We supply hospitals with ward furniture. Our customers want a manual patient transfer stretcher: a wheeled trolley that carries one lying adult between ward, theatre and imaging, and lets staff slide the patient across to a bed or table.

1. Carry a lying patient of 135 kg, with a factor of 1.5 against lasting bend.
2. Bring the top of the mattress level with beds and tables from 750 to 850 mm high. Total travel is at least 250 mm. The surface stays within 1° of level and holds any height.
3. One person changes the height without mains or battery, with no more than 80 N at the hand.
4. The back section sets anywhere from flat to at least 65°.
5. Guards on both sides stand at least 200 mm above the mattress. No opening in them passes a 120 mm ball. They take 450 N outward at the top without lasting bend, and drop below the lying surface for a transfer.
6. One foot action, from either side, locks all four wheels against rolling and swivelling.
7. One person can push it straight down a long corridor, turn it on the spot and cross 10 mm door sills.
8. With guards up it passes an 800 mm doorway, and it fits a lift car 2,300 mm deep.
9. It carries an oxygen bottle of 105 to 115 mm diameter and 8 kg, and on either side an infusion pole of 25 mm tube loaded with 5 kg.
10. It weighs no more than 90 kg.
11. It is wiped down with disinfectant after every patient.
12. We expect to sell 2,000 a year, in the middle of the market.
13. We cut, form, machine, weld, paint and assemble metal. Outside firms offer castings, forgings, extrusions, plating, springs, plastics and rubber moulding, upholstery, hydraulics, electric drives and standard hardware.

**Design reasoning**

**What the loads are**

1. I add 15 kg of bedding and kit to the patient and design the deck for 1,500 N. The lifted structure adds about 600 N, so the lift raises 2,100 N.
2. The whole trolley, loaded, is about 242 kg. On an uneven floor two diagonal castors may carry it, 121 kg each, so I buy castors rated at 125 kg.
3. I size the guards for 500 N outward, a little over the brief.

**Getting low enough and staying level**

4. Telescopic columns are the obvious lift. For 250 mm of travel and 100 mm of overlap, a single-stage column is 350 mm closed. On a base 315 mm high, under 50 mm of frame, a 42 mm panel and 29 mm of mattress, the surface is at 786 mm. That misses 750. Sunk 50 mm into the base they would reach 736, but a pair must still be driven in step.
5. I use four bell cranks on posts instead. Each has a 249 mm arm to a leg of the top frame, so base, cranks and frame form a parallelogram. The arms run from 17° below level to 66° above it, which gives 300 mm. They pass through level, where a parallelogram can flip, so a tie rod on each side joins the cranks' upper corners and carries them through.
6. The price is that the deck moves about 149 mm lengthways during the lift.

**Holding height by hand**

7. A hydraulic ram could drive the same cranks, but it brings a pump, seals and slow sinking. A Tr20 x 4 screw holds by itself: its lead angle is atan(4 / (π × 18)) = 4°, against about 7° of friction when greased.
8. The thrust is greatest with the deck down: 2,100 N × 239/129 = 3,890 N. At the 126 mm crank this asks for 3,890 × 9 × tan 11° / 126 = 54 N.
9. The short screw sits at the foot end, where the attendant stands. A 32 x 2 tube carries the push to the head cranks. Taken as plain tube over the full 1,403 mm between pins, it buckles at about 22 kN.
10. The screw is 42CrMo4 and the nut phosphor bronze. A 51102 thrust bearing takes the reaction. The housing rocks on two trunnion screws, because the push tube tilts as the cranks turn.
11. The crank folds down when its sprung sleeve is pulled back.

**Frames**

12. The top side tubes and the foot tube are 50 x 25 x 2 in S460. The patient alone needs little: even taken as one simple span between the legs, 149 N·m over two tubes is 22 MPa. The guards and the screw's thrust decide the section and the steel: one spot in the side tube reaches an estimated 390 MPa under a guard, and the foot tube's joints 280 MPa. S355 would yield at the first and keep a factor of only 1.27 at the second.
13. The base is S235 box tube. Its cover narrows from 566 mm at the castors to 300 mm in the middle, which leaves room for feet beside the bed.

**Guards that drop without reaching far out**

14. A guard hinged at its lower edge sweeps its full height, 258 mm, into the room. One sliding in upright tracks needs long slots that collect dirt.
15. I carry each guard on an arm and an equal guide link. It stays upright, swings at most 150 mm outward and ends 373 mm lower. A sprung hook holds it up. At 500 N outward the hook carries 500 × 208/68 = 1,530 N.
16. A 250 N gas spring with oil damping slows the fall.
17. The guard is hollow ABS. Two steel tubes inside take its rivet nuts, so no screw pulls on the skin alone.

**The back section**

18. A locking gas spring sets any angle. It needs 197 mm of its 200 mm stroke for 0 to 75°. With half the deck load on the backrest just above flat, it must hold 750 × 371/165 = 1,690 N.

**Four brakes from one tread, and a straight course**

19. Central-locking castors take a 12 mm hexagon rod. One rod runs across each end, and two parallel levers with a long link turn both through 25° to each side of their middle.
20. A rocker at each end of the foot rod serves both sides. Its 10 x 20 bar in S355 sees 500 × 128/333 = 192 MPa under a 500 N tread.
21. The castors are 200 mm. At a 10 mm sill the push is 0.48 of the wheel load, against 0.75 with 100 mm wheels.
22. Four swivelling castors drift, and fixing two would stop the trolley turning about its middle. So a fifth, non-swivelling wheel near the middle is lowered by pedal. An over-centre spring of about 300 N presses it down with roughly 150 N and also holds it up, 60 mm off the floor.

**Surfaces for wiping and sliding**

23. Seat and backrest are blow-moulded HDPE, smooth on top, with channels below that join the two skins. Blow holes are closed by welded plugs.
24. The mattress lies loose and has four handles, so it slides across with the patient. Two straps pass round deck and mattress.

**Making it at 2,000 a year**

- Tubes are sawn and drilled in jigs. Plates are laser cut, so a change costs no tool. Frames are MIG welded and powder coated. The S460 tubes take a welding wire of at least the same yield.
- Pivot seats are reamed. Where welding would pull a bore, it is reamed afterwards.
- Welded widths vary by about 1 mm, so the lift pivots and the guards' long pins are shimmed 0 to 2 mm.
- Panels and guards are blow moulded, which needs round edges and draft.
- The base cover is vacuum formed PP with 4° of draft. Leg covers are injection-moulded ABS with a 2.5 mm wall.
- Bought: castors, fifth wheel, gas springs, thrust bearing, bushes, shoulder screws, knob, plugs, clips and fasteners, and the loose step and sliding board.

**Order of assembly**

1. Weld and coat the frames.
2. Bolt in the castors, all in one lock state, then slide the hexagon rods through cams and levers.
3. Fit the fifth wheel, its pedal and spring, then the brake link.
4. Lower the cover over the posts and fit the brake pedals.
5. Fit the cranks, tie rods and top frame, then the leg covers.
6. Fit the screw unit and crank.
7. Fit the backrest frame, gas spring and panels.
8. Add mattress, straps and guards, then test under load.

**Check against the brief**

1. Load: not shown yet. The side tubes' 22 MPa is far inside the factor of 1.5. Local peaks at the foot tube's joints are estimated at 280 MPa, a factor of 460/280 = 1.64 in S460. That is under a tenth to spare on an estimate, so the stress in these joints, and in the S235 cranks, posts and base, has to be worked out before release; a load test has to confirm it.
2. Height: met, 676 to 976 mm over the mattress, 300 mm travel. Level: about 7 mm of sag at the head legs over 1,232 mm is 0.3°, to be tested.
3. Hand force: met by calculation, 54 N with a greased screw. The full lift takes 49 turns.
4. Back: met, 0 to 75°. The locked spring's hold at 1,690 N is to be tested. The gas gives 400 × 0.165 = 66 N·m, enough for the empty backrest; staff must help lift a heavy patient.
5. Guards: met on height (223 mm), opening (117 mm) and drop (120 mm below the deck's top). Strength is to be tested: one spot in the side tube is estimated at 390 MPa for 500 N at the guard's foot end, which is 390/460 = 0.85 of its yield.
6. Brake: met, both sides and all four castors.
7. Turning on the spot: met, as all four castors swivel and the lowered fifth wheel stands 21 mm from the middle. Straight running and sills: to be tested. From rest, a pair of castors square to a sill asks for about 0.48 × 121 × 9.81 = 570 N, too much for one person; the trolley must cross it rolling, best one castor at a time.
8. Size: met, 706 mm wide with the castors trailing straight, and about 2,050 mm long with the back flat and the crank out.
9. Bottle and pole: met, with a 120 mm clamping hoop, a 122 mm ring and two 26 mm sockets. The 8 kg bends its cross tube with at most 78 × 374/4/1,308 = 6 MPa, the 5 kg its pole arm with about 49 × 126/2,352 = 3 MPa.
10. Mass: missed, 92 kg. Thinner tube would cost strength, so will the buyer accept this and what moving the foot castors adds, up to the castors' limit of 2 × 125 − 150 = 100 kg?
11. Disinfectant: to be tested on the plastics and cloth.
12. Price: not costed.
13. Making: met with the shop and suppliers described.

Weak spots, of which the first must be mended before release:

- The deck overhangs the foot castors by up to 454 mm. About 840 N on the very foot end may tip it with the deck down, so nobody may sit there. The foot castors must move toward the deck's end until a 135 kg patient can sit there safely; how far has to be worked out, and how the base then clears the foot cranks, legs and folded crank, which sink there with the deck.
- At 676 mm the lowest surface is high for a patient who climbs on. A single step 200 mm high is to come with the trolley but isn't in the model yet; it leaves 676 − 200 = 476 mm, about the height of a chair.
- A lowered guard stands 107 mm outside the deck's widest edge and 147 mm outside its narrower middle, so a transfer may need a sliding board. One of 1,800 x 500 mm is to be supplied too, and has still to be modelled; across the wider gap it has (500 − 147)/2 = 176 mm to rest on at each side.
- The cushions cover 1,732 mm of the 1,915 mm deck. If the seat cushion stopped short of the middle handhold at the foot, a tall patient's heels would rest on 77 mm of bare panel. So it covers that handhold and ends 27 mm from the deck's end; the two handholds at the corners stay free. At the head 156 mm stay bare with the back flat, so a patient taller than 1,732 mm needs a pillow there.

The model that follows doesn't have the foot castors moved yet. I won't release it before they are, the stresses named under load are worked out, the buyer has accepted the mass and the open tests are passed.

design.py (build123d, millimetres) builds the pieces and their assembly, and ends with product, the parts list, where each made piece names the folder of its shop programs. Its other words: bodies: what moves as one, the first standing still; joins: how the copies of a body hold; joints: a tree, each at 0 in the pose drawn; stops: copies that meet at the end of a range; loops: pins that close a linkage; couples: gears, screws, belts and cables; followers: pushed along until they touch; rolls: how it runs on the floor; springs: their two ends; cables: drawn only; order: each copy with the way it comes from, and how far; show: about six seconds of the product at work; along: threaded on before the wire is fixed; limbs: a latch, tab or flap that bends as part of its piece; carries: the load of its use; yearly: how many are made in a year; spec: the ratings, loads, sizes and flows of such a product. Part 1 of 3:

FILE: design.py
"""Manual patient transfer stretcher. The foot end is -y, the head end +y, and the right side +x."""
from math import acos, asin, atan2, cos, degrees, dist, hypot, radians, sin, tan

from build123d import *


def polar(r, angle, at=(0, 0)):
    return (at[0] + r * cos(radians(angle)), at[1] + r * sin(radians(angle)))


def bearing(a, b):
    return degrees(atan2(b[1] - a[1], b[0] - a[0]))


def plus(a, b, k=1):
    return (a[0] + k * b[0], a[1] + k * b[1])


def swung(p, angle):
    return polar(hypot(*p), bearing((0, 0), p) + angle)


def corner(a, b, c):
    """The angle between a triangle's sides a and b."""
    return degrees(acos((a * a + b * b - c * c) / (2 * a * b)))


# Stock: box tube (width, height, wall), round tube (diameter, wall), plate
BASE_CROSS, FRAME_TUBE, SMALL_TUBE, POST_TUBE = (30, 50, 2), (25, 50, 2), (25, 25, 2), (30, 30, 2)
TIE_TUBE, LINK_TUBE, RIB_TUBE = (20, 20, 1.5), (16, 16, 1.5), (20, 20, 1.5)
SOCKET, TORQUE_TUBE, PUSH_TUBE, GUARD, SHAFT, COLLAR, POLE, HOOP, RING = (32, 2), (50, 2), (32, 2), (40, 2), (20, 2.5), (30, 4.875), (30, 2), (140, 10), (130, 4)
THIN, PLATE, THICK, SHEET = 4, 6, 8, 4
PLAY, END_PLAY = 0.2, 0.5  # of a pin in its hole, and under its clip
SIDE_GAP, SHIM = 1.5, 1  # a welded width holds +-1: each side between two weldments, and each long pin, is shimmed 0 to 2 to suit
BUSH_SEAT, RAIL_SEAT, RAIL_PIN, NUT_SEAT, STEM_SEAT, PEG_HOLE = 14, 12, 10, 29, 28.5, 8.5  # the seats and the rail's pin holes are reamed
CLIP = {6: (4, 9, 0.7), 8: (7, 14, 0.9), 10: (8, 16, 1), 12: (10, 20, 1.2)}  # DIN 6799 by pin size: groove, outside, thickness

# Base
CASTOR_X, CASTOR_Y, WHEEL_R, TRAIL = 246, 615, 100, 65
BASE_Z, BASE_TOP, LONG_X, CROSS_LENGTH = 265, 315, 117.5, 514
CROSS_FACE = CASTOR_Y + SOCKET[0] / 2
STEM_D, STEM_TOP, STEM_BOLT_Z, HEX_Z, HEX, HEX_HOLE, HEX_LENGTH, HEX_TAP = 28, 338, 290, 324, 12, 16, 548, (6, 20)  # castor stem 28 with a 12 hexagon cam
POST_X, POST_Y, POST_TOP, PIVOT_Z = 188, CROSS_FACE - POST_TUBE[0] / 2, 430, 397
COVER_WALL, COVER_DRAFT, COVER_Z, RIDGE_Z, COVER_TOP = 3, 4, 260, BASE_TOP + 3, 346
COVER_X, COVER_Y, WAIST_X, WAIST_Y, FLARE_Y = 283, 678, 150, 440, 560
BASIN_Z, TRAY_Z, TRAY_END, SCOOP_R, SCOOP_DEEP, SCOOP_SLOPE = 302, 274, 50, 70, 18, 2.6
DRAINS = [(x, y) for y in (-400, -210, -20) for x in (-35, 35)]
POST_WINDOW, COVER_HOLES, HUB_HOLE = (POST_TUBE[0] + 6, POST_TUBE[1] + 4, 4), (8, 5), 22
COVER_SCREWS = [(x, y) for y in (-330, 330) for x in (LONG_X, -LONG_X)]

# Central brake: two parallel levers and a link keep all four cams at one angle, BRAKE_ON to each side of their middle
LEVER_R, LEVER_X, LEVER_THICK, LEVER_HUB, LEVER_KNEE, BRAKE_ON = 96, -78, 10, 13, 74, 25
FOOT_PIN, HEAD_PIN = (polar(LEVER_R, BRAKE_ON - 90, (end * CASTOR_Y, HEX_Z)) for end in (-1, 1))
LINK_ENDS = (-20, dist(FOOT_PIN, HEAD_PIN) + 20)
ROCKER_BAR, ROCKER_ARMS, ROCKER_BEND, ROCKER_R, ROCKER_LEG, ROCKER_X, PEDAL_TILT = (10, 20), (128, 72), 35, 20, 12, 303, 28  # bears a tread of 500 N
ROCKER_CROWN = (SHAFT[0] + ROCKER_BAR[0]) / 2
ROCKER_Z = ROCKER_CROWN - 2 * ROCKER_R * (1 - cos(radians(ROCKER_BEND))) - ROCKER_LEG * sin(radians(ROCKER_BEND))
PAD, PAD_TONGUE, BUTTON_D, PEG_D, HUB_X, HUB_LENGTH = (34, 66, 20), 24, 21, 6, 263, 50
ROCKER_ENDS, HUB_SOCKET = (-ROCKER_ARMS[0] - PAD_TONGUE, ROCKER_ARMS[1] + PAD_TONGUE), HEX_LENGTH / 2 - HUB_X

# Fifth wheel, as (y, z)
FIFTH_SHAFT, FIFTH_PIVOT, FIFTH_AXLE, FIFTH_ANCHOR, FIFTH_STOP = (40, 220), (131, 98), (-28, 110), (140, 220), (148, 150)
FIFTH_R, FIFTH_CRANK, FIFTH_UP, FIFTH_OVERRUN, FIFTH_PEDAL_X, SADDLE_Y = 50, 60, 158, 10, 265, 100
FIFTH_PIN, FIFTH_ARM = polar(FIFTH_CRANK, FIFTH_UP, FIFTH_SHAFT), dist(FIFTH_PIVOT, FIFTH_AXLE)
FIFTH_LINK, AXLE_DOWN = dist(FIFTH_PIN, FIFTH_AXLE), polar(FIFTH_ARM, 180 + degrees(asin((FIFTH_PIVOT[1] - FIFTH_R) / FIFTH_ARM)), FIFTH_PIVOT)
FIFTH_DOWN = 360 + bearing(FIFTH_SHAFT, AXLE_DOWN) - corner(FIFTH_CRANK, dist(FIFTH_SHAFT, AXLE_DOWN), FIFTH_LINK)  # the crank's angle with the wheel on the floor
CRANK_HUB, CRANK_EYE, STOP_D = 19, 10, 10
CRANK_STOP = plus(FIFTH_SHAFT, swung((CRANK_HUB + STOP_D / 2, -34), FIFTH_DOWN + FIFTH_OVERRUN + degrees(acos((CRANK_HUB - CRANK_EYE) / FIFTH_CRANK))))
FORK_X, HANGER_X, SHAFT_END, SPRING_X, STUD_END = 22.5, 28, -53.5, -68, -21.5
STUD_GROOVES = [(8, -3, 1.1), (6.5, SPRING_X - STUD_END - 2, 4)]  # diameter, start and width: for the clip and for the spring's hook

# Lift: corners of the bell crank from its pivot on the post, as (y, z)
LEG_PIN, TIE_PIN, TORQUE_AT, DRIVE_PIN = (-235, 83), (-161, 220), (-168, 100), (-219, 233)
LIFT = (-155, 145)  # the deck's travel from where it stands
BOSS_X, BOSS_LENGTH, LEG_X, DRIVE_X = 171, 32, 184, 24.75
PIVOT_SHOULDER, PIVOT_BUSH = 12, 9  # short, so that the screws' heads pass beside the base cover when the loaded deck is right down
CRANK_FACE = BOSS_X - SIDE_GAP - 1  # under the bush's flange
CRANK_X, TIE_X = CRANK_FACE - PLATE / 2, CRANK_FACE - PLATE - 0.5 - TIE_TUBE[0] / 2
TIE_ENDS = (-POST_Y - 20, POST_Y + 20)
LEG_R, LEG_TOP, LEG_COVER, MOULD_WALL, INSERT_HIGH = 24, 120, 19, 2.5, 5
LEG_PEGS, CRANK_PEGS = [(8, 135), (30, 195)], [(-171, 148), (-122, 84)]

# Screw unit: places along its axis, from the trunnions toward the head end
TRUNNION_Y, DRIVE_Z = -901, PIVOT_Z + DRIVE_PIN[1]
SCREW_D, LEAD, JOURNAL, SPIGOT, NUT_LENGTH, NUT_FLANGE, RELIEF = 20, 4, 15, 12, 36, 5, (15.2, 8)  # Tr20 x 4, which locks itself
HOUSING_D, HOUSING_FLAT, HOUSING_FRONT, THRUST_AT, HOUSING_END, GUARD_AT = 50, 23.5, -16, 14, 34, 24
HOUSING_BORES, SEAT_DEEP = (17, 28, 29), 3  # for the bush, for the fixed washer of the 51102, and clear of its turning parts
SCREW_FRONT, COUPLING_AT, COUPLING_PIN, FOLD_AT, FORK_END, SHOULDER_AT = -38, -17.5, -29, -56, -66, 35
FORK_BORE, FORK_SLOT = COUPLING_AT - SCREW_FRONT + 1, (12 + PLAY, 20)
ROD_D, ROD_BEND, ROD_START, ROD_CORNER, THROW, HANDLE = 12, 18, -49, -185, 126, 84
SLEEVE_D, SLEEVE_END, SLEEVE_LENGTH, SLEEVE_WALL, SLEEVE_PIN, SLEEVE_BORES = 25, -149, 105, 8, -122, (18, 12.25, 20.25)
GRIP_D, GRIP_ENDS, GRIP_WEB, GRIP_BORES, GRIP_TAP = 20, (-64, 16), (0.2, 9.8), (12.25, 8.2, 14), (6, 18)
LIFT_ANGLES = [bearing((0, 0), LEG_PIN) - 180 + degrees(asin((LEG_PIN[1] + rise) / hypot(*LEG_PIN))) for rise in LIFT]
PUSH_TO = POST_Y + DRIVE_PIN[0] - TRUNNION_Y
PUSH = [round(dist(plus(swung(plus(DRIVE_PIN, LEG_PIN, -1), -a), plus((POST_Y, PIVOT_Z), LEG_PIN)), (TRUNNION_Y, DRIVE_Z)) - PUSH_TO) for a in LIFT_ANGLES]
PUSH_END, NUT_AT, THREAD_END = PUSH_TO + 25, SHOULDER_AT - PUSH[0], SHOULDER_AT + PUSH[1] - PUSH[0] + NUT_LENGTH

# Top frame and backrest
FRAME_X, FRAME_Z, FRAME_TOP, FRAME_ENDS, FOOT_CROSS_Y, HEAD_CROSS_Y = 187, 710, 760, (-947, 735), -927.5, 708
SEAT_CROSS_Y, SEAT_SCREW_X, POLE_X, POLE_Z, HOOP_X = (-665, 70), 110, 338, (700, 770), 147
HINGE, BACK_ANGLE, PANEL_GAP = (135, 786), 50, 18  # the hinge's lugs stay under the mattress
BACK_X, BACK_ENDS, BACK_CROSS, BACK_SCREWS = CRANK_FACE - PLATE - SMALL_TUBE[0] / 2, (22, 647.5), (407, 635), (100, 520)
BACK_UNDER = FRAME_TOP - HINGE[1] - SMALL_TUBE[1]
STRUT_X, STRUT_FOOT, STRUT_LUG, LUG_DROP, STRUT_OUT, STRUT_STROKE = -60, plus(HINGE, (80, -150)), 5, 20, 533, 200
STRUT_HEAD, RELEASE_AT = (plus(HINGE, swung((a, BACK_UNDER - LUG_DROP), BACK_ANGLE)) for a in BACK_CROSS)
STRUT_LENGTH = dist(STRUT_FOOT, STRUT_HEAD)
RELEASE_X, CABLE_DROP, CABLE_STOP, CABLE_LEVER = -30, 30, -50, 27  # the release handle; its cable on the handle, at the adjuster and on the gas spring

# Blow-moulded panels
BLOW_WALL, BLOW_DRAFT, NUT_HEAD, NUT_HOLE = 3, 2, 1.5, 9
DECK_NECK_D, RAIL_NECK_D = 20, 10  # the blow holes, which plugs seal
DECK_WAIST, DECK_THICK, DECK_EDGE, DECK_CORNER, DECK_RIM, DECK_SLOT = 280, 42, 16, 170, 38, 36
SEAT, BACKREST = (320, 1172, 617), (310, 707, 478)  # half width, length, and where the waist between the rails ends
CHANNEL, CHANNEL_DRAFT, CHANNEL_PITCH, KISS = (476, 58), 20, 105, 3  # across the underside; the two skins weld to KISS at each channel's root

# Mattress: two cushions that butt when flat, and fold at the hip panel over both. Outlines run from the fold
CLOTH, CUSHION_X, CUSHION_HIGH, CUSHION_EDGE, CUSHION_GAP, FLAP_X = 1, 230, 28, 8, 1, 276
HEM, DART, ZIP_SLIT, ZIP_HIGH = 10, 1, 9, 14
SEAT_CUSHION = [(CUSHION_X, 0), (CUSHION_X, 940), (95, 1120)]  # over the middle handhold, so that no heels lie on bare panel
BACK_CUSHION = [(CUSHION_X, 0), (CUSHION_X, 410), (195, 580), (155, 610)]
SEAT_UNDERLAY = [(CUSHION_X, 0), (CUSHION_X, 170, 10), (FLAP_X, 200, 10), (FLAP_X, 945, 5), (CUSHION_X + 2, 945), (97, 1124, 4)]
BACK_UNDERLAY = [(CUSHION_X, 0), (CUSHION_X, 80, 10), (FLAP_X, 110, 10), (FLAP_X, 385, 10), (226, 455), (198, 582), (156, 614, 4)]
HIP_WIDE, HIP_ENDS, HIP_R, HIP_LEAN = 444, (455, 90), 100, 1.2  # the head end leans on the backrest by its tip
HIP_ANGLE = BACK_ANGLE - HIP_LEAN
HIP_ROOT = polar(HIP_R, HIP_ANGLE / 2 - 90, (0, HIP_R))
FOLD_HIGH = 1.5 * CLOTH + CUSHION_HIGH + HIP_ROOT[1]
FOLD_Z = FRAME_TOP + DECK_THICK + FOLD_HIGH
FOLD_OFF = FOLD_Z - HINGE[1] + (CUSHION_GAP + BACK_UNDERLAY[-1][1]) * sin(radians(HIP_LEAN))  # square to the backrest, from its hinge
FOLD_Y = HINGE[0] + ((FOLD_Z - HINGE[1]) * cos(radians(BACK_ANGLE)) - FOLD_OFF) / sin(radians(BACK_ANGLE))
LOOP, LOOP_BAND, LOOP_TAIL, LOOP_BEND, LOOP_X, LOOP_AT = (200, 70), 30, 50, 12, 290, (450, 256)  # the mattress's handles

# Straps, as (x, height over the panel's underside) from the tube that each passes under
STRAP, STRAP_BEND, STRAP_X, TAPE = (50, 1.5), 8, 290, (420, 1.2)
SEAT_STRAP_Y, BACK_STRAP = -365, BACK_SCREWS[0] + 1.5 * CHANNEL_PITCH
STRAP_HIGH = DECK_THICK + 2 * CLOTH + CUSHION_HIGH + STRAP[1] / 2
SEAT_STRAP_PATH = [(FRAME_X + FRAME_TUBE[0], -FRAME_TUBE[1] - STRAP[1] / 2), (STRAP_X, 0), (STRAP_X, 50), (CUSHION_X - 5, STRAP_HIGH)]
BACK_STRAP_PATH = [(BACK_X + 14, -SMALL_TUBE[1] - STRAP[1] / 2), (FRAME_X - 3, 5), (222, -STRAP[1] / 2), (STRAP_X, -STRAP[1] / 2), (STRAP_X, 56), (CUSHION_X - 5, STRAP_HIGH + 9)]

# Side rails: pivots of the carrier from the arm's pivot, as (x, z)
RAIL_Y, ARM_AT = 32, (225, 610)
GUIDE_PIN, CARRIER_PIN, LATCH_PIN = (-20, 65), (70, 208), (100, 112)
UPPER_PIN = plus(CARRIER_PIN, GUIDE_PIN)
ARM_WIDE, ARM_FACE, ARM_WEB, ARM_WINDOW, ARM_DROP, LATCH_LIFT = 95, 120, (50, 162), (66, 44, 84), 120, 6
LATCH_ROOM = 0.5  # the arm can rise so far past its catch
ARM_R, ELBOW = -GUIDE_PIN[0] - 5 - LATCH_ROOM, (ARM_FACE - 2 * SHEET, ARM_WEB[0])
BELLY_ANGLE = bearing((0, 0), ELBOW) + degrees(asin(ARM_R / hypot(*ELBOW)))
RAIL_STOP = swung((35, -ARM_R - 5.1), BELLY_ANGLE - ARM_DROP)
EAR_Y, GUIDE_Y, GUIDE_THICK, CARRIER_THICK, LATCH_SPRING_Z, LATCH_SPRING, LATCH_COIL = 52, -67, 10, 5, 145, 20, (12, 1.2)
DAMPER_FOOT, DAMPER_HEAD, DAMPER_Y, DAMPER_OUT, DAMPER_STROKE, DAMPER_STUD = (-2, -29), (82, 132), 68.2, 185, 60, (16, 8.2)  # on bracket and arm; the stud's body and pin
DAMPER_LENGTH = dist(DAMPER_FOOT, DAMPER_HEAD)
RAIL_X, RAIL_Z, RAIL_THICK, RAIL_HIGH, RAIL_EDGE, RAIL_NECK = 317, 797, 35, 258, 14, (540, 170)  # the backrest passes its end by a finger's 25
ARM_TUBE_AT, RIB_Y, RIB_ENDS, RIB_HOLE, RAIL_ROWS = (34, 34), 95, (10, 247), 26.5, (58, 100)
RIB_OFF = NUT_HEAD + BLOW_WALL + PLAY + (RIB_TUBE[1] - RAIL_THICK) / 2  # it lies at the inner skin, 7 clear of the outer one
RAIL_SCREWS = [(y, z) for z in RAIL_ROWS for y in (-RIB_Y, RIB_Y)]

# Pins: diameter, and the stack that each holds
PIN_SIZES = {"Short pin": (8, 20.8), "Strut pin": (8, 32.8), "Tie pin": (10, PLATE + 0.5 + TIE_TUBE[0]), "Hanger pin": (10, 2 * HANGER_X + PLATE), "Axle pin": (12, 2 * DRIVE_X + PLATE),
             "Arm pin": (RAIL_PIN, 2 * EAR_Y + PLATE + SHIM), "Guide pin": (RAIL_PIN, EAR_Y - GUIDE_Y + (PLATE + GUIDE_THICK) / 2 + 1 + SHIM), "Latch pin": (10, ARM_WIDE)}

UP, DOWN = (Align.CENTER, Align.CENTER, Align.MIN), (Align.CENTER, Align.CENTER, Align.MAX)
FLIP, TURN = Rot(180, 0, 0), Rot(0, 0, 90)


def rounded(*corners):
    """A face through corners (x, y) or (x, y, radius)."""
    with BuildSketch() as face:
        with BuildLine():
            FilletPolyline(*[c[:2] for c in corners], radius=[c[2] if c[2:] else 0 for c in corners], close=True)
        make_face()
    return face.sketch if face.face().normal_at().Z > 0 else Sketch([-face.face()])


def mirrored(*corners):
    return [*corners, *[(-c[0], *c[1:]) for c in reversed(corners)]]


def both_sides(*corners):
    """A face through the corners, mirrored about the y axis."""
    return rounded(*mirrored(*corners))


def hull(*circles):
    """The face inside a band drawn anticlockwise round circles (x, y, radius)."""
    pairs = list(zip(circles, circles[1:] + circles[:1]))
    normals = [bearing(a, b) - degrees(acos((a[2] - b[2]) / dist(a[:2], b[:2]))) for a, b in pairs]
    with BuildSketch() as face:
        with BuildLine():
            for (a, b), here, before in zip(pairs, normals, normals[-1:] + normals):
                CenterArc(a[:2], a[2], before, (here - before) % 360)
                Line(polar(a[2], here, a), polar(b[2], here, b))
        make_face()
    return face.sketch


def plate(outline, thick, *holes):
    """A flat piece about z = 0, with holes (x, y, diameter)."""
    with BuildPart() as piece:
        with BuildSketch():
            add(outline)
            for x, y, d in holes:
                with Locations((x, y)):
                    Circle(d / 2, mode=Mode.SUBTRACT)
        extrude(amount=thick / 2, both=True)
    return piece.part


def level(body, z):
    """The face of a body that lies flat at z."""
    return body.faces().filter_by(Plane.XY).filter_by_position(Axis.Z, z - 0.01, z + 0.01)[0]


def cross_hole(z, d, way="X", near=False):
    """A drill through a piece that lies along z; near: through the wall on the + side only."""
    with BuildPart() as drill:
        with Locations(Location((0, 0, z), (0, 90, 0) if way == "X" else (-90, 0, 0))):
            Cylinder(d / 2, 150, align=UP if near else Align.CENTER)
    return drill.part


def stock(section, start, end, *holes):
    """Box tube (width, height, wall), round tube (diameter, wall) or bar (diameter,) along z, with cross holes."""
    with BuildPart() as piece:
        with BuildSketch(Plane.XY.offset(start)):
            if len(section) == 3:
                w, h, wall = section
                RectangleRounded(w, h, 2 * wall)
                RectangleRounded(w - 2 * wall, h - 2 * wall, wall, mode=Mode.SUBTRACT)
            else:
                Circle(section[0] / 2)
                if section[1:]:
                    Circle(section[0] / 2 - section[1], mode=Mode.SUBTRACT)
        extrude(amount=end - start)
        for hole in holes:
            add(cross_hole(*hole), mode=Mode.SUBTRACT)
    return piece.part


def turned(*profile, holes=()):
    """A round piece about z through (radius, z) or (radius, z, corner radius)."""
    outline = rounded(*profile)
    with BuildPart() as piece:
        with BuildSketch(Plane.XZ):
            add(outline)
        revolve(axis=Axis.Z)
        for hole in holes:
            add(cross_hole(*hole), mode=Mode.SUBTRACT)
    return piece.part


# ---------------------------------------------------------------- base
def make_base_cross_tube():
    return stock(BASE_CROSS, -CROSS_LENGTH / 2, CROSS_LENGTH / 2)


def make_base_long_tube():
    pilots = [(y, 3.4, "Y", True) for _, y in COVER_SCREWS[::2]]
    return stock(FRAME_TUBE, -CROSS_FACE, CROSS_FACE, *pilots, (0, 5))


def make_castor_socket():
    return stock((SOCKET[0], (SOCKET[0] - STEM_SEAT) / 2), BASE_Z, STEM_TOP, (STEM_BOLT_Z, 8.5), (HEX_Z, HEX_HOLE))


def make_post():
    """Its +y face is welded to the cross tube; the brake rod's hole lies in line with the castor sockets'"""
    return stock(POST_TUBE, BASE_Z, POST_TOP, (PIVOT_Z, 20)) - Pos(0, CASTOR_Y - POST_Y, 0) * cross_hole(HEX_Z, HEX_HOLE)


def make_pivot_boss():
    return stock((20, 5), 0, BOSS_LENGTH)  # tapped M10

def cover_form(inset):
    """The base cover as a solid, set in by inset from its outside."""
    plan = both_sides((COVER_X, -COVER_Y, 50), (COVER_X, -FLARE_Y, 45), (WAIST_X, -WAIST_Y, 90), (WAIST_X, WAIST_Y, 90), (COVER_X, FLARE_Y, 45), (COVER_X, COVER_Y, 50))
    side = both_sides((800, COVER_Z - 40), (800, COVER_TOP), (585, COVER_TOP, 80), (505, RIDGE_Z, 80))
    pockets = [(both_sides((94, -485, 40), (94, 485, 40)), RIDGE_Z, BASIN_Z), (both_sides((70, -455, 30), (70, TRAY_END, 30)), BASIN_Z, TRAY_Z)]
    scoop = Location((0, TRAY_END, BASIN_Z + SCOOP_R - SCOOP_DEEP), (SCOOP_SLOPE - 90, 0, 0)) * stock((2 * (SCOOP_R + inset),), -40, 420)
    with BuildPart() as form:
        with BuildSketch(Plane.XY.offset(COVER_Z)):
            add(plan)
            offset(amount=-inset)
        extrude(amount=100, taper=COVER_DRAFT)
        with BuildSketch(Plane.YZ):
            add(side)
            offset(amount=-inset)
        extrude(amount=COVER_X + 10, both=True, mode=Mode.INTERSECT)
        top = [e for f in form.faces() if f.normal_at().Z > 0.5 for e in f.edges()]
        fillet([e for e in top if top.count(e) == 1], 15 - inset)
        for outline, rim, floor in pockets:  # basin, and the deeper tray in it
            with BuildSketch(Plane.XY.offset(rim - inset)):
                add(outline)
                offset(amount=inset * tan(radians(35)))
            extrude(amount=floor - rim, taper=20, mode=Mode.SUBTRACT)
            fillet(level(form, floor - inset).outer_wire().edges(), 6 + inset)
            fillet(level(form, rim - inset).inner_wires()[0].edges(), 9 - inset)
        add(scoop, mode=Mode.SUBTRACT)  # room for the valve of a spare cylinder, which lies in the tray, 200 short of where the lift comes down
    return form.part

def make_base_cover():
    with BuildPart() as cover:
        add(cover_form(0))
        add(cover_form(COVER_WALL), mode=Mode.SUBTRACT)
        with BuildSketch(Plane.XY.offset(COVER_Z)):
            with GridLocations(2 * POST_X, 2 * POST_Y, 2, 2):
                RectangleRounded(*POST_WINDOW)
            for places, d in zip((DRAINS, COVER_SCREWS), COVER_HOLES):
                with Locations(places):
                    Circle(d / 2)
        extrude(amount=100, mode=Mode.SUBTRACT)
        with Locations(Location((0, -CASTOR_Y, HEX_Z), (0, 90, 0))):
            Cylinder(HUB_HOLE / 2, 2 * COVER_X, mode=Mode.SUBTRACT)
        with Locations(Location((0, CASTOR_Y, HEX_Z), (0, -90, 0))):  # the head rod is drawn out to the left to change a castor
            Cylinder(HUB_HOLE / 2, COVER_X, align=UP, mode=Mode.SUBTRACT)
    return cover.part


# ---------------------------------------------------------------- central-locking castor, bought; z = 0 is the floor
CASTOR_HUB = Location((0, -TRAIL, WHEEL_R), (0, 90, 0))


def make_castor_stem():
    with BuildPart() as stem:
        add(turned((0, 215), (10, 215), (10, 236), (31, 236), (31, BASE_Z), (STEM_D / 2, BASE_Z), (STEM_D / 2, STEM_TOP), (0, STEM_TOP)))
        add(cross_hole(STEM_BOLT_Z, 8), mode=Mode.SUBTRACT)
        add(cross_hole(HEX_Z, 20.2), mode=Mode.SUBTRACT)
    return stem.part


def make_castor_cam():
    return plate(Circle(10) - RegularPolygon(HEX / 2 + 0.05, 6, major_radius=False), 18)


def make_castor_fork():
    hood = turned((0, -33), (55, -32.5, 60), (73, -27), (107, -24, 16), (107, 24, 16), (73, 27), (55, 32.5, 60), (0, 33))
    neck = turned((0, 112), (33, 112), (31, 135), (31, 235.8), (10.1, 235.8), (10.1, 214), (0, 214))
    with BuildPart() as fork:
        add(CASTOR_HUB * hood)
        with BuildSketch(Plane.YZ):  # the tread shows below the hood
            Polygon((-200, 98), (-TRAIL, 98), (0, 112), (60, 112), (60, -20), (-200, -20), align=None)
            with Locations((-TRAIL, WHEEL_R)):
                Circle(74, mode=Mode.SUBTRACT)
        extrude(amount=40, both=True, mode=Mode.SUBTRACT)
        add(neck)
        with Locations(CASTOR_HUB):
            Cylinder(WHEEL_R + 2, 35, mode=Mode.SUBTRACT)
            Cylinder(5, 70, mode=Mode.SUBTRACT)
    return fork.part


def make_castor_axle():
    return stock((10,), -33.5, 33.5)


def make_castor_wheel():
    return turned((5.1, -17.3), (15, -17.3), (15, -14), (84, -14), (84, 14), (15, 14), (15, 17.3), (5.1, 17.3))


def make_castor_tyre():
    return turned((84, -16), (WHEEL_R, -16, 12), (WHEEL_R, 16, 12), (84, 16))


# ---------------------------------------------------------------- brake and pedals
def make_brake_rod():
    with BuildPart() as rod:
        with BuildSketch():
            RegularPolygon(HEX / 2, 6, major_radius=False)
        extrude(amount=HEX_LENGTH / 2, both=True)
        for end in (0, 180):
            add(Rot(end, 0, 0) * Pos(0, 0, HEX_LENGTH / 2) * blind_hole(*HEX_TAP), mode=Mode.SUBTRACT)
    return rod.part


def blind_hole(d, deep):
    """A drilled hole down from z = 0, with the drill's point."""
    return turned((0, 0), (0, -deep - 0.3 * d), (d / 2, -deep), (d / 2, 0))


def brake_lever_blank():
    """Bows round the cross tube, which stops it BRAKE_ON past the middle; at the head end it is turned over."""
    r = 2 * BASE_CROSS[2]
    edge = (HEX_Z - BASE_Z - r, SOCKET[0] / 2 + r)
    knee = (*polar(LEVER_KNEE, BRAKE_ON - bearing((0, 0), edge) + degrees(asin((LEVER_HUB + r) / hypot(*edge)))), LEVER_HUB)
    outline = hull((0, 0, LEVER_HUB), knee) + hull(knee, (LEVER_R, 0, 12)) + Pos(1, 8) * RectangleRounded(20, 18, 3)
    return plate(outline - RegularPolygon(HEX / 2 + 0.1, 6, major_radius=False), LEVER_THICK, (LEVER_R, 0, 10 + PLAY))


def make_brake_lever():
    return brake_lever_blank() - cross_hole(0, 5, "Y", True)  # M5 set screw


def make_brake_link():
    return stock(LINK_TUBE, *LINK_ENDS, (0, 10 + PLAY), (dist(FOOT_PIN, HEAD_PIN), 10 + PLAY))


def make_pedal_hub():
    with BuildPart() as hub:
        add(stock((SHAFT[0], (SHAFT[0] - 6.6) / 2), 0, HUB_LENGTH))
        with BuildSketch():
            RegularPolygon(HEX / 2 + 0.05, 6, major_radius=False)
        extrude(amount=HUB_SOCKET, mode=Mode.SUBTRACT)
        add(Rot(180, 0, 0) * blind_hole(HEX + 0.1, HUB_SOCKET), mode=Mode.SUBTRACT)
    return hub.part


def make_rocker():
    """Flat bar, humped over its hub; the long arm points to -x."""
    knee = ROCKER_CROWN + ROCKER_R / cos(radians(ROCKER_BEND)) - ROCKER_R
    foot = (knee - ROCKER_Z) / tan(radians(ROCKER_BEND))
    left, right = ROCKER_ENDS
    with BuildPart() as rocker:
        with BuildLine() as path:
            FilletPolyline((left, ROCKER_Z), (-foot, ROCKER_Z), (0, knee), (foot, ROCKER_Z), (right, ROCKER_Z), radius=ROCKER_R)
        with BuildSketch(Plane.YZ.shift_origin((0, ROCKER_Z, 0)).offset(left)):
            Rectangle(*ROCKER_BAR)
        sweep(path=path.line)
        with Locations(*[Location((x, 0, 0), (90, 0, 0)) for x in (-ROCKER_ARMS[0], ROCKER_ARMS[1])]):
            Cylinder(PEG_D / 2, 30, mode=Mode.SUBTRACT)
    return rocker.part


def make_pedal_pad():
    with BuildPart() as pad:
        with BuildSketch():
            RectangleRounded(PAD[0], PAD[1], 14)
        extrude(amount=PAD[2] / 2, both=True)
        fillet(pad.edges().filter_by(Plane.XY), 5.5)
        with Locations((0, PAD_TONGUE - PAD[1] / 2, 0)):
            Box(ROCKER_BAR[1], PAD[1], ROCKER_BAR[0], mode=Mode.SUBTRACT)
        with Locations((0, 0, PAD[2] / 2)):
            Cylinder(BUTTON_D / 2, 1.5, align=DOWN, mode=Mode.SUBTRACT)
            Cylinder(PEG_D / 2, PAD[2] / 2, align=DOWN, mode=Mode.SUBTRACT)
        Cylinder(PEG_D / 2 + 1, PAD[2] / 2, align=DOWN, mode=Mode.SUBTRACT)  # room for the button's barb
    return pad.part


def make_pad_button():
    """Its barb snaps behind the rocker and keeps the pad on"""
    r, under = PEG_D / 2 - 0.05, 1.4 - (PAD[2] + ROCKER_BAR[0]) / 2
    return turned((0, under - 3.5), (r - 0.7, under - 3.5), (r + 0.55, under), (r, under), (r, 0), (BUTTON_D / 2 - 0.1, 0), (BUTTON_D / 2 - 0.2, 2.2, 1), (0, 2.2))


# ---------------------------------------------------------------- fifth wheel
def make_saddle_bar():
    return plate(Rectangle(2 * LONG_X + 15, 40), THICK)


def make_wheel_hanger():
    top, (y, z) = BASE_Z - THICK, FIFTH_PIVOT
    outline = rounded((16, 166, 12), (46, 166, 12), (66, 200, 10), (100, 200, 15), (100, z - 16, 14), (y + 31, z - 16, 14), (y + 31, top - 12, 8), (SADDLE_Y + 20, top - 12), (SADDLE_Y + 20, top), (SADDLE_Y - 20, top), (16, 238, 15))
    return plate(outline, PLATE, (*FIFTH_SHAFT, SHAFT[0] + 2 * PLAY), *[(*p, 10 + PLAY) for p in (FIFTH_PIVOT, FIFTH_ANCHOR, FIFTH_STOP, CRANK_STOP)])


def make_shaft_lug():
    high = BASE_Z - FIFTH_SHAFT[1]
    return plate(rounded((-17, -17, 16), (17, -17, 16), (17, high), (-17, high)), PLATE, (0, 0, SHAFT[0] + 2 * PLAY))


def make_arm_stop():
    """One stops the arm when raised, the other the crank when the wheel follows a dip in the floor"""
    return stock((STOP_D,), -HANGER_X - 9.5, HANGER_X + 9.5)


def make_spring_stud():
    grooves = [p for d, z, width in STUD_GROOVES for p in ((5, z + width), (d / 2, z + width), (d / 2, z), (5, z))]
    end = STUD_GROOVES[1][1] - 3
    return turned((0, 0), (4.5, 0), (5, -0.5), *grooves, (5, end), (0, end))


def make_pedal_shaft():
    return stock(SHAFT[:1], SHAFT_END, FIFTH_PEDAL_X + 10, (SHAFT_END + 8, 5), (HANGER_X + 6, 5))


def make_wheel_crank():
    return plate(hull((0, 0, CRANK_HUB), (FIFTH_CRANK, 0, CRANK_EYE)), PLATE, (0, 0, SHAFT[0] + PLAY), (FIFTH_CRANK, 0, 10 + PLAY))


def make_crank_collar():
    return stock(COLLAR, 0, 16, (8, 5))


def make_wheel_link():
    return plate(hull((0, 0, 10), (FIFTH_LINK, 0, 12)), PLATE, (0, 0, 10 + PLAY), (FIFTH_LINK, 0, 12 + PLAY))


def make_wheel_arm():
    y, z = plus(FIFTH_AXLE, FIFTH_PIVOT, -1)
    return plate(hull((y, z, 14), (-2, 0, 14), (0, 54, 12), (-105, 52, 12)), THIN, (0, 0, 10 + PLAY), (y, z, 12 + PLAY))


def make_arm_spacer():
    return stock(SHAFT, THIN / 2 - FORK_X, FORK_X - THIN / 2)


def make_fifth_wheel_centre():
    with BuildPart() as centre:
        add(turned((10, 0), (15, 0), (15, 18.1), (35.7, 18.1), (35.7, 4), (39.5, 4), (39.5, 36), (35.7, 36), (35.7, 21.9), (15, 21.9), (15, 40), (10, 40)))
        with Locations((0, 0, 20)), PolarLocations(25.35, 6):
            Box(22.7, 3, 24)
    return centre.part


def make_fifth_wheel_tread():
    return turned((39.5, 4), (FIFTH_R, 4, 5.1), (FIFTH_R, 36, 5.1), (39.5, 36))


TOGGLE_COIL = (24, 3.2)
TOGGLE_HOOK = (STUD_GROOVES[1][0] + TOGGLE_COIL[1]) / 2
TOGGLE_SPRING = dist(FIFTH_PIN, FIFTH_ANCHOR) + 2 * TOGGLE_HOOK


def make_toggle_spring():
    """Passes over the shaft's centre: it holds the wheel up, or presses it on the floor"""
    return stock(TOGGLE_COIL, 0, TOGGLE_SPRING, *[(z, 10 + PLAY, "Y") for z in (TOGGLE_HOOK, TOGGLE_SPRING - TOGGLE_HOOK)])


# ---------------------------------------------------------------- lift
def make_bell_crank():
    outline = hull((0, 0, 20), (*TIE_PIN, 22), (*LEG_PIN, LEG_R))
    return plate(outline, PLATE, (0, 0, BUSH_SEAT), (*LEG_PIN, BUSH_SEAT), (*TIE_PIN, 10 + PLAY), *[(*p, PEG_HOLE) for p in CRANK_PEGS])


def make_torque_tube():
    return stock(TORQUE_TUBE, PLATE - CRANK_FACE, CRANK_FACE - PLATE, (100, 5, "Y", True))


def make_drive_lever():
    return plate(hull((*TORQUE_AT, 36), (*DRIVE_PIN, 16)), PLATE, (*TORQUE_AT, TORQUE_TUBE[0] + PLAY), (*DRIVE_PIN, 12 + PLAY))


def make_tie_rod():
    return stock(TIE_TUBE, *TIE_ENDS, (-POST_Y, 10 + PLAY), (POST_Y, 10 + PLAY))


LEG_HIGH = FRAME_Z - PIVOT_Z - LEG_PIN[1]


def leg_outline(top):
    slope = bearing((0, 0), (LEG_TOP, LEG_HIGH)) + degrees(asin(LEG_R / hypot(LEG_TOP, LEG_HIGH)))
    tip = -LEG_R / tan(radians(90 - slope) / 2)
    return rounded((-LEG_R, tip, LEG_R), (LEG_TOP + (top - LEG_HIGH) / tan(radians(slope)), top, 5), (-LEG_R, top, 5))


def make_leg():
    return plate(leg_outline(LEG_HIGH + 35), PLATE, (0, 0, 20), *[(*p, PEG_HOLE) for p in LEG_PEGS])


def dish(outline, high, edge):
    """A moulded shell that stands on z = 0 with its open side down."""
    with BuildPart() as shell:
        for inset, mode in ((0, Mode.ADD), (MOULD_WALL, Mode.SUBTRACT)):
            with BuildPart(mode=mode) as form:
                with BuildSketch():
                    add(outline)
                    offset(amount=-inset)
                extrude(amount=high - inset, taper=2)
                fillet(form.edges().group_by(Axis.Z)[-1], edge - inset)
    return shell.part


def make_leg_cover_right():
    with BuildPart() as cover:
        add(dish(leg_outline(LEG_HIGH - 0.5), LEG_COVER, 4))
        with Locations(LEG_PEGS):
            Cylinder(4.5, LEG_COVER, align=UP, mode=Mode.SUBTRACT)
    return cover.part


def insert(outline, pegs, reach):
    """A blue plate; its hollow pegs pass the steel, reach below it, and take push-on washers."""
    top, tip, r = INSERT_HIGH - MOULD_WALL, -reach - PLATE - 3.5, 3.95
    peg = turned((0, top + 1), (0, top), (2.1, top, 0.6), (2.5, tip), (r - 0.4, tip), (r, tip + 1), (r + (top - tip) / 100, top, 0.6), (r + 1.5, top), (r + 1.5, top + 1))
    with BuildPart() as piece:
        add(dish(outline, INSERT_HIGH, 3))
        with Locations(pegs):
            add(peg)
    return piece.part


def make_leg_insert_right():
    with BuildPart() as piece:
        add(insert(rounded((-10, 62, 12), (84, 222, 14), (-10, 222, 10)), LEG_PEGS, LEG_COVER))
        with Locations(*[Location((2, z, INSERT_HIGH - 0.6), (0, 90, 0)) for z in range(174, 210, 8)]):  # ribs
            Cylinder(1.5, 40, align=UP)
    return piece.part


def make_crank_insert_right():
    return insert(rounded((-72, 50, 14), (-178, 181, 10), (-204, 94, 10)), CRANK_PEGS, 0)


def make_leg_cover_left():
    return mirror(make_leg_cover_right(), Plane.YZ)


def make_leg_insert_left():
    return mirror(make_leg_insert_right(), Plane.YZ)


def make_crank_insert_left():
    return mirror(make_crank_insert_right(), Plane.YZ)


# ---------------------------------------------------------------- screw unit and folding crank, along z from the trunnions
def make_housing_cheek():
    """Reaches under the whole foot tube, so that the screw's thrust bears on its front wall"""
    back, under = FOOT_CROSS_Y + FRAME_TUBE[0] / 2 - TRUNNION_Y, FRAME_Z - DRIVE_Z
    outline = rounded((-17, -17, 16), (12, -17, 16), (66, under - 5, 10), (back, under + 45), (back, under), (back - FRAME_TUBE[0], under), (-17, 30, 20))
    return plate(outline, PLATE, (0, 0, 10 + PLAY))


def make_housing_web():
    return plate(Rectangle(2 * HOUSING_FLAT + 1, FRAME_Z - DRIVE_Z - 35), THIN)


def housing_blank():
    r, pilot, step, (bush, seat, clear) = HOUSING_D / 2, GUARD[0] / 2 - GUARD[1] - 0.1, THRUST_AT + SEAT_DEEP, (d / 2 for d in HOUSING_BORES)
    return turned((bush, HOUSING_FRONT), (r - 1, HOUSING_FRONT), (r, HOUSING_FRONT + 1), (r, GUARD_AT), (pilot, GUARD_AT), (pilot, HOUSING_END),
                  (clear, HOUSING_END), (clear, step), (seat, step), (seat, THRUST_AT), (bush, THRUST_AT))


def make_screw_housing():
    with BuildPart() as housing:
        add(housing_blank())
        Box(2 * HOUSING_FLAT, HOUSING_D + 2, 100, mode=Mode.INTERSECT)
        add(cross_hole(0, 8), mode=Mode.SUBTRACT)
    return housing.part


def make_guard_tube():
    return stock(GUARD, GUARD_AT, THREAD_END - 15)


def make_lead_screw():
    """Its trapezoidal thread is drawn plain"""
    r, j, s, end = SCREW_D / 2, JOURNAL / 2 - 0.02, SPIGOT / 2 - 0.02, THREAD_END + 16
    return turned((0, SCREW_FRONT), (s - 0.5, SCREW_FRONT), (s, SCREW_FRONT + 0.5), (s, COUPLING_AT), (j, COUPLING_AT), (j, THRUST_AT + 9), (12.5, THRUST_AT + 9), (12.5, SHOULDER_AT),
                  (RELIEF[0] / 2, SHOULDER_AT), (RELIEF[0] / 2, SHOULDER_AT + RELIEF[1]), (r, SHOULDER_AT + RELIEF[1]), (r, THREAD_END - 2.5), (7.5, THREAD_END), (s, THREAD_END), (s, end - 0.5), (s - 0.5, end), (0, end),
                  holes=[(COUPLING_PIN, 4), (THREAD_END + 8, 5)])


def make_lead_nut():
    """Knurled into the push tube; its flange takes the thrust."""
    r, body = SCREW_D / 2, NUT_SEAT / 2 + 0.045
    return turned((r, 0), (PUSH_TUBE[0] / 2, 0), (PUSH_TUBE[0] / 2, NUT_FLANGE), (body, NUT_FLANGE), (body, NUT_LENGTH - 2), (body - 0.6, NUT_LENGTH), (r, NUT_LENGTH))


def make_stop_collar():
    return stock((25, (25 - SPIGOT) / 2), 0, 16, (8, 5))


def make_push_tube():
    mouth = NUT_AT + NUT_FLANGE
    return stock(PUSH_TUBE, mouth, PUSH_END, (PUSH_TO, 20)) - Pos(0, 0, mouth) * FLIP * blind_hole(NUT_SEAT, NUT_LENGTH)


def make_push_eye():
    half = DRIVE_X - PLATE / 2 - 0.5
    return stock((20, (20 - 12 - PLAY) / 2), -half, half)


def make_crank_fork():
    with BuildPart() as fork:
        add(stock((20,), FORK_END, COUPLING_AT))
        add(Pos(0, 0, COUPLING_AT) * blind_hole(SPIGOT, FORK_BORE), mode=Mode.SUBTRACT)
        with Locations((0, 0, FORK_END)):
            Box(FORK_SLOT[0], 30, FORK_SLOT[1], align=UP, mode=Mode.SUBTRACT)
        for z in (COUPLING_PIN, FOLD_AT):
            add(cross_hole(z, 4), mode=Mode.SUBTRACT)
    return fork.part

def make_crank_rod():
    end = ROD_CORNER - HANDLE
    with BuildPart() as rod:
        with BuildLine() as path:
            FilletPolyline((0, 0, ROD_START), (0, 0, ROD_CORNER), (0, -THROW, ROD_CORNER), (0, -THROW, end), radius=ROD_BEND)
        with BuildSketch(Plane.XY.offset(ROD_START)):
            Circle(ROD_D / 2)
        sweep(path=path.line)
        add(cross_hole(FOLD_AT, 4 + PLAY), mode=Mode.SUBTRACT)
        add(cross_hole(SLEEVE_PIN, 3), mode=Mode.SUBTRACT)
        add(Location((0, -THROW, end), (180, 0, 0)) * blind_hole(*GRIP_TAP), mode=Mode.SUBTRACT)
    return rod.part


def make_crank_sleeve():
    """Sprung over the folding joint; pulled back, it lets the crank hang down."""
    a, b, wall = SLEEVE_END, SLEEVE_END + SLEEVE_LENGTH, FORK_END - SLEEVE_WALL
    r, spring, rod, fork = (d / 2 for d in (SLEEVE_D, *SLEEVE_BORES))
    return turned((spring, a), (r - 1, a), (r, a + 1), (r, b - 1), (r - 1, b), (fork, b), (fork, FORK_END), (rod, FORK_END), (rod, wall), (spring, wall))


SLEEVE_COIL, SLEEVE_SPRING = (16.5, 1.3), FORK_END - SLEEVE_WALL - SLEEVE_PIN - 1.5


def make_sleeve_spring():
    return stock(SLEEVE_COIL, 0, SLEEVE_SPRING)


def make_crank_grip():
    """Turns on the rod's end, z = 0, and on a shoulder screw."""
    (a, b), (c, d), (r, rod, screw, head) = GRIP_ENDS, GRIP_WEB, (size / 2 for size in (GRIP_D, *GRIP_BORES))
    return turned((rod, a), (r - 1, a), (r, a + 1), (r, b - 2), (r - 1.5, b), (head, b), (head, d), (screw, d), (screw, c), (rod, c))


# ---------------------------------------------------------------- top frame and backrest
def make_side_tube():
    return stock(FRAME_TUBE, *FRAME_ENDS, (386, 8), (530, 8))


def make_foot_tube():
    return stock(FRAME_TUBE, -FRAME_X, FRAME_X, (100, 5, "Y", True))


def screw_holes(*places):
    """A panel screw's head passes the near wall and bears on the far one"""
    return [hole for z in places for hole in ((z, 6.6, "Y"), (z, 12, "Y", True))]

def make_cross_tube():
    return stock(SMALL_TUBE, -FRAME_X, FRAME_X, *screw_holes(-SEAT_SCREW_X, SEAT_SCREW_X))


def make_pole_arm():
    """Reaches under the socket as the pole's stop."""
    inner, face, z = FRAME_X + FRAME_TUBE[0], POLE_X - POLE[0] / 2, POLE_Z[0]
    return plate(rounded((inner, 714), (face - 25, 714, 10), (face - 12, z - 8, 5), (POLE_X, z - 8, 3), (POLE_X, z), (face, z), (face, 756), (inner, 756)), THICK)


def make_pole_socket():
    return stock(POLE, *POLE_Z)  # takes an infusion pole of 25


def make_cylinder_hoop():
    return stock(HOOP, -14, 14, (0, 8, "Y", True))  # its knob clamps a cylinder of 105 to 115


def make_cylinder_ring():
    return stock(RING, -12.5, 12.5)  # carries the cylinder's other end


def make_hinge_lug():
    foot = FRAME_Z + SMALL_TUBE[1] - HINGE[1]
    return plate(rounded((-15, foot), (15, foot), (15, 15, 14.5), (-15, 15, 14.5)), PLATE, (0, 0, 20))


def make_back_lug():
    low, high = BACK_UNDER + 4, BACK_UNDER + SMALL_TUBE[1] - 4
    return plate(rounded((-15, low, 15), (75, low, 3), (75, high, 3), (15, high, 4), (15, 15, 14.5), (-15, 15, 14.5)), PLATE, (0, 0, BUSH_SEAT))


def make_back_side_tube():
    return stock(SMALL_TUBE, *BACK_ENDS, *screw_holes(*BACK_SCREWS))


def make_back_cross_tube():
    half = BACK_X - SMALL_TUBE[0] / 2
    return stock(SMALL_TUBE, -half, half, (100, 5, "Y", True))


def make_strut_lug():
    back, under = HINGE[0] + SMALL_TUBE[0] / 2 - STRUT_FOOT[0], FRAME_Z - STRUT_FOOT[1]
    return plate(rounded((12, -12, 11.5), (12, 12, 11.5), (-28, 12, 8), (back + 12, under + 20), (back, under + 20), (back, under), (back - 21, under), (-62, -12, 15)), STRUT_LUG, (0, 0, 8 + PLAY))


def make_small_lug():
    return plate(rounded((-10, -10, 9.5), (10, -10, 9.5), (10, LUG_DROP), (-10, LUG_DROP)), PLATE, (0, 0, 8 + PLAY))


def make_release_handle():
    """Squeezed under the head end, it pulls the gas spring's cable"""
    tip = -CABLE_DROP - 11
    outline = rounded((-24, -5, 4), (-11, -14, 6), (-11, tip, 10), (11, tip, 10), (11, -10, 6), (125, -45, 5), (128, -31, 5), (10, 12, 9), (-12, 12, 3), (-14, LUG_DROP, 2), (-24, LUG_DROP, 2))
    return plate(outline, THICK, (0, 0, 8 + PLAY), (0, -CABLE_DROP, 6))


def make_cable_stop():
    return plate(rounded((-8, -CABLE_DROP - 10, 7), (8, -CABLE_DROP - 10, 7), (8, LUG_DROP), (-8, LUG_DROP)), THIN, (0, -CABLE_DROP, 6 + PLAY))


def make_gas_spring_tube():
    with BuildPart() as tube:
        add(turned((0, 14), (12.5, 14), (14, 15.5), (14, 286), (12, 288), (5.05, 288), (5.05, 266), (12.5, 266), (12.5, 20), (0, 20)))
        with BuildSketch(Plane.XZ):
            Circle(9)
            with Locations((0, 7)):
                Rectangle(12, 15)
            Circle(4.05, mode=Mode.SUBTRACT)
        extrude(amount=5, both=True)
    return tube.part


def make_gas_spring_rod():
    with BuildPart() as rod:
        with Locations((0, 0, STRUT_OUT - 16)):
            Box(22, 20, 48)
        fillet(rod.edges().filter_by(Axis.Y).group_by(Axis.Z)[-1], 8)
        add(Pos(0, 0, STRUT_OUT - 38) * plate(hull((0, 0, 7), (CABLE_LEVER, 0, 7)), 4, (CABLE_LEVER, 0, 5)))
        with Locations((0, 0, STRUT_OUT - 16.5)):
            Box(30, 8.6, 17, mode=Mode.SUBTRACT)
        add(Pos(-7, 0, 0) * cross_hole(STRUT_OUT - 14, 4.1, "Y"), mode=Mode.SUBTRACT)
        add(cross_hole(STRUT_OUT, 8.1, "Y"), mode=Mode.SUBTRACT)
        add(stock((10,), 260, STRUT_OUT - 28))
        add(stock((24.8,), 260, 266))  # its piston ends the backrest's rise
    return rod.part


def make_gas_spring_lever():
    with BuildPart() as lever:
        add(plate(hull((-7, 0, 4), (CABLE_LEVER, 0, 4)), 4, (CABLE_LEVER, 0, 4)))
        with Locations((-7, 0)):
            Cylinder(2, 20, rotation=(90, 0, 0))
    return lever.part


# ---------------------------------------------------------------- blow-moulded panels, about their parting plane z = 0
def slab(outline, thick, edge, inset):
    """The upper half of a panel with drafted, rounded edges, set in by inset."""
    with BuildPart() as half:
        with BuildSketch():
            add(outline)
            offset(amount=-inset)
        extrude(amount=thick / 2 - inset)
        draft(half.faces().filter_by(Plane.XY, reverse=True), Plane.XY, BLOW_DRAFT)
        fillet(half.edges().group_by(Axis.Z)[-1], edge - inset)
    return half.part


def hollow(form, nuts, neck_d, neck=(0, 0), way=0):
    """A form's skin, with its blow hole and the holes for its rivet nuts."""
    with BuildPart() as panel:
        add(form(0))
        add(form(BLOW_WALL), mode=Mode.SUBTRACT)
        with Locations(Location(neck, way)):
            Cylinder(neck_d / 2, 16, rotation=(90, 0, 0), mode=Mode.SUBTRACT)
        with Locations(nuts):
            Cylinder(NUT_HOLE / 2, 30, align=DOWN, mode=Mode.SUBTRACT)
    return panel.part


def channel(inset):
    """What one channel takes from a panel's underside."""
    with BuildPart() as core:
        with BuildSketch(Plane.XY.offset(inset - DECK_THICK / 2)):
            SlotOverall(*CHANNEL)
            offset(amount=inset * tan(radians(45 - CHANNEL_DRAFT / 2)))
        extrude(amount=DECK_THICK - KISS, taper=CHANNEL_DRAFT)
        with Locations((0, 0, inset - DECK_THICK / 2)):
            Box(CHANNEL[0] + 20, CHANNEL[1] + 20, 1, align=DOWN)
        fillet(level(core, inset - DECK_THICK / 2).inner_wires()[0].edges(), 7 - inset)
        fillet(core.edges().group_by(Axis.Z)[-1], 3 + inset)
    return core.part


def deck_form(half, length, step, nuts, channels, inset):
    """Seat or backrest: the hinge end is y = 0, the end with the handholds y = length. Its top is smooth, to be wiped."""
    top, middle, centre = DECK_THICK / 2 - inset, DECK_RIM + DECK_SLOT / 2, (half - DECK_CORNER, length - DECK_CORNER)
    outline = both_sides((DECK_WAIST, 0, 25), (DECK_WAIST, step - 15, 12), (half, step + 5, 18), (half, length, DECK_CORNER))
    with BuildSketch() as plan:
        add(outline)
        with Locations((0, length - middle)):
            SlotOverall(200, DECK_SLOT, mode=Mode.SUBTRACT)
        for start, side in ((0, 1), (100, -1)):
            SlotArc(CenterArc((side * centre[0], centre[1]), DECK_CORNER - middle, start, 80, mode=Mode.PRIVATE), DECK_SLOT, mode=Mode.SUBTRACT)
    seat, core = turned((0, -top - 1), (18 + inset / 10, -top - 1), (10 + inset / 10, NUT_HEAD - top), (0, NUT_HEAD - top)), channel(inset)
    with BuildPart() as form:
        add(slab(plan.sketch, DECK_THICK, DECK_EDGE, inset))
        mirror(about=Plane.XY)
        with Locations([(0, min(y for _, y in nuts) + (k + 0.5) * CHANNEL_PITCH) for k in range(channels)]):
            add(core, mode=Mode.SUBTRACT)
        with Locations(nuts):
            add(seat, mode=Mode.SUBTRACT)
    return form.part


SEAT_NUTS = [(s * SEAT_SCREW_X, HINGE[0] - PANEL_GAP - y) for y in SEAT_CROSS_Y for s in (1, -1)]
BACK_NUTS = [(s * BACK_X, a - PANEL_GAP) for a in BACK_SCREWS for s in (1, -1)]


def seat_form(inset):
    return deck_form(*SEAT, SEAT_NUTS, 9, inset)


def back_form(inset):
    return deck_form(*BACKREST, BACK_NUTS, 4, inset)


def rail_form(inset):
    """The rail's lower edge is y = 0."""
    top = RAIL_THICK / 2 - inset
    loop = rounded((428, 78, 12), (501, 141, 56), (496, 216, 48), (284, 216, 16))  # stops a ball of 120
    outline = both_sides((402, 0, 40), (RAIL_NECK[0] + 3, 122, 100), (RAIL_NECK[0] - 5, RAIL_HIGH, 88))
    grip = rounded((-88, 226, 10), (-50, 180, 60), (50, 180, 60), (88, 226, 10))
    field = both_sides((385, 41, 8), (262, 162, 8))
    with BuildSketch() as plan:
        add(outline)
        add([loop, loop.mirror(Plane.YZ), grip], mode=Mode.SUBTRACT)
    with BuildPart() as form:
        add(slab(plan.sketch, RAIL_THICK, RAIL_EDGE, inset))
        with BuildSketch(Plane.XY.offset(top)):
            add(field)
            offset(amount=inset / 4)
        extrude(amount=-NUT_HEAD, taper=60, mode=Mode.SUBTRACT)
        mirror(about=Plane.XY)
    return form.part


def make_seat_panel():
    return hollow(seat_form, SEAT_NUTS, DECK_NECK_D)


def make_back_panel():
    return hollow(back_form, BACK_NUTS, DECK_NECK_D)


def make_side_rail():
    return hollow(rail_form, RAIL_SCREWS, RAIL_NECK_D, RAIL_NECK, 90) - [Location((y, 0, 0), (90, 0, 0)) * Cylinder(RIB_HOLE / 2, 30) for y in (-RIB_Y, RIB_Y)]


def make_rail_rib():
    """Lies flat on the rail's inner skin and takes its rivet nuts, so that no screw pulls on the skin alone"""
    return stock(RIB_TUBE, *RIB_ENDS, *[(z, NUT_HOLE, "Y", True) for z in RAIL_ROWS])


# ---------------------------------------------------------------- mattress and straps
def grown(corners, by):
    """The corners of a cushion's outline, all round, with its edges moved outward."""
    ring = mirrored(*corners)
    ways = [bearing(a, b) for a, b in zip(ring[-1:] + ring, ring)]
    halves = [(b - a) % 360 / 2 for a, b in zip(ways, ways[1:] + ways[:1])]
    return [polar(by / cos(radians(half)), way + half - 90, p) for p, way, half in zip(ring, ways, halves)]
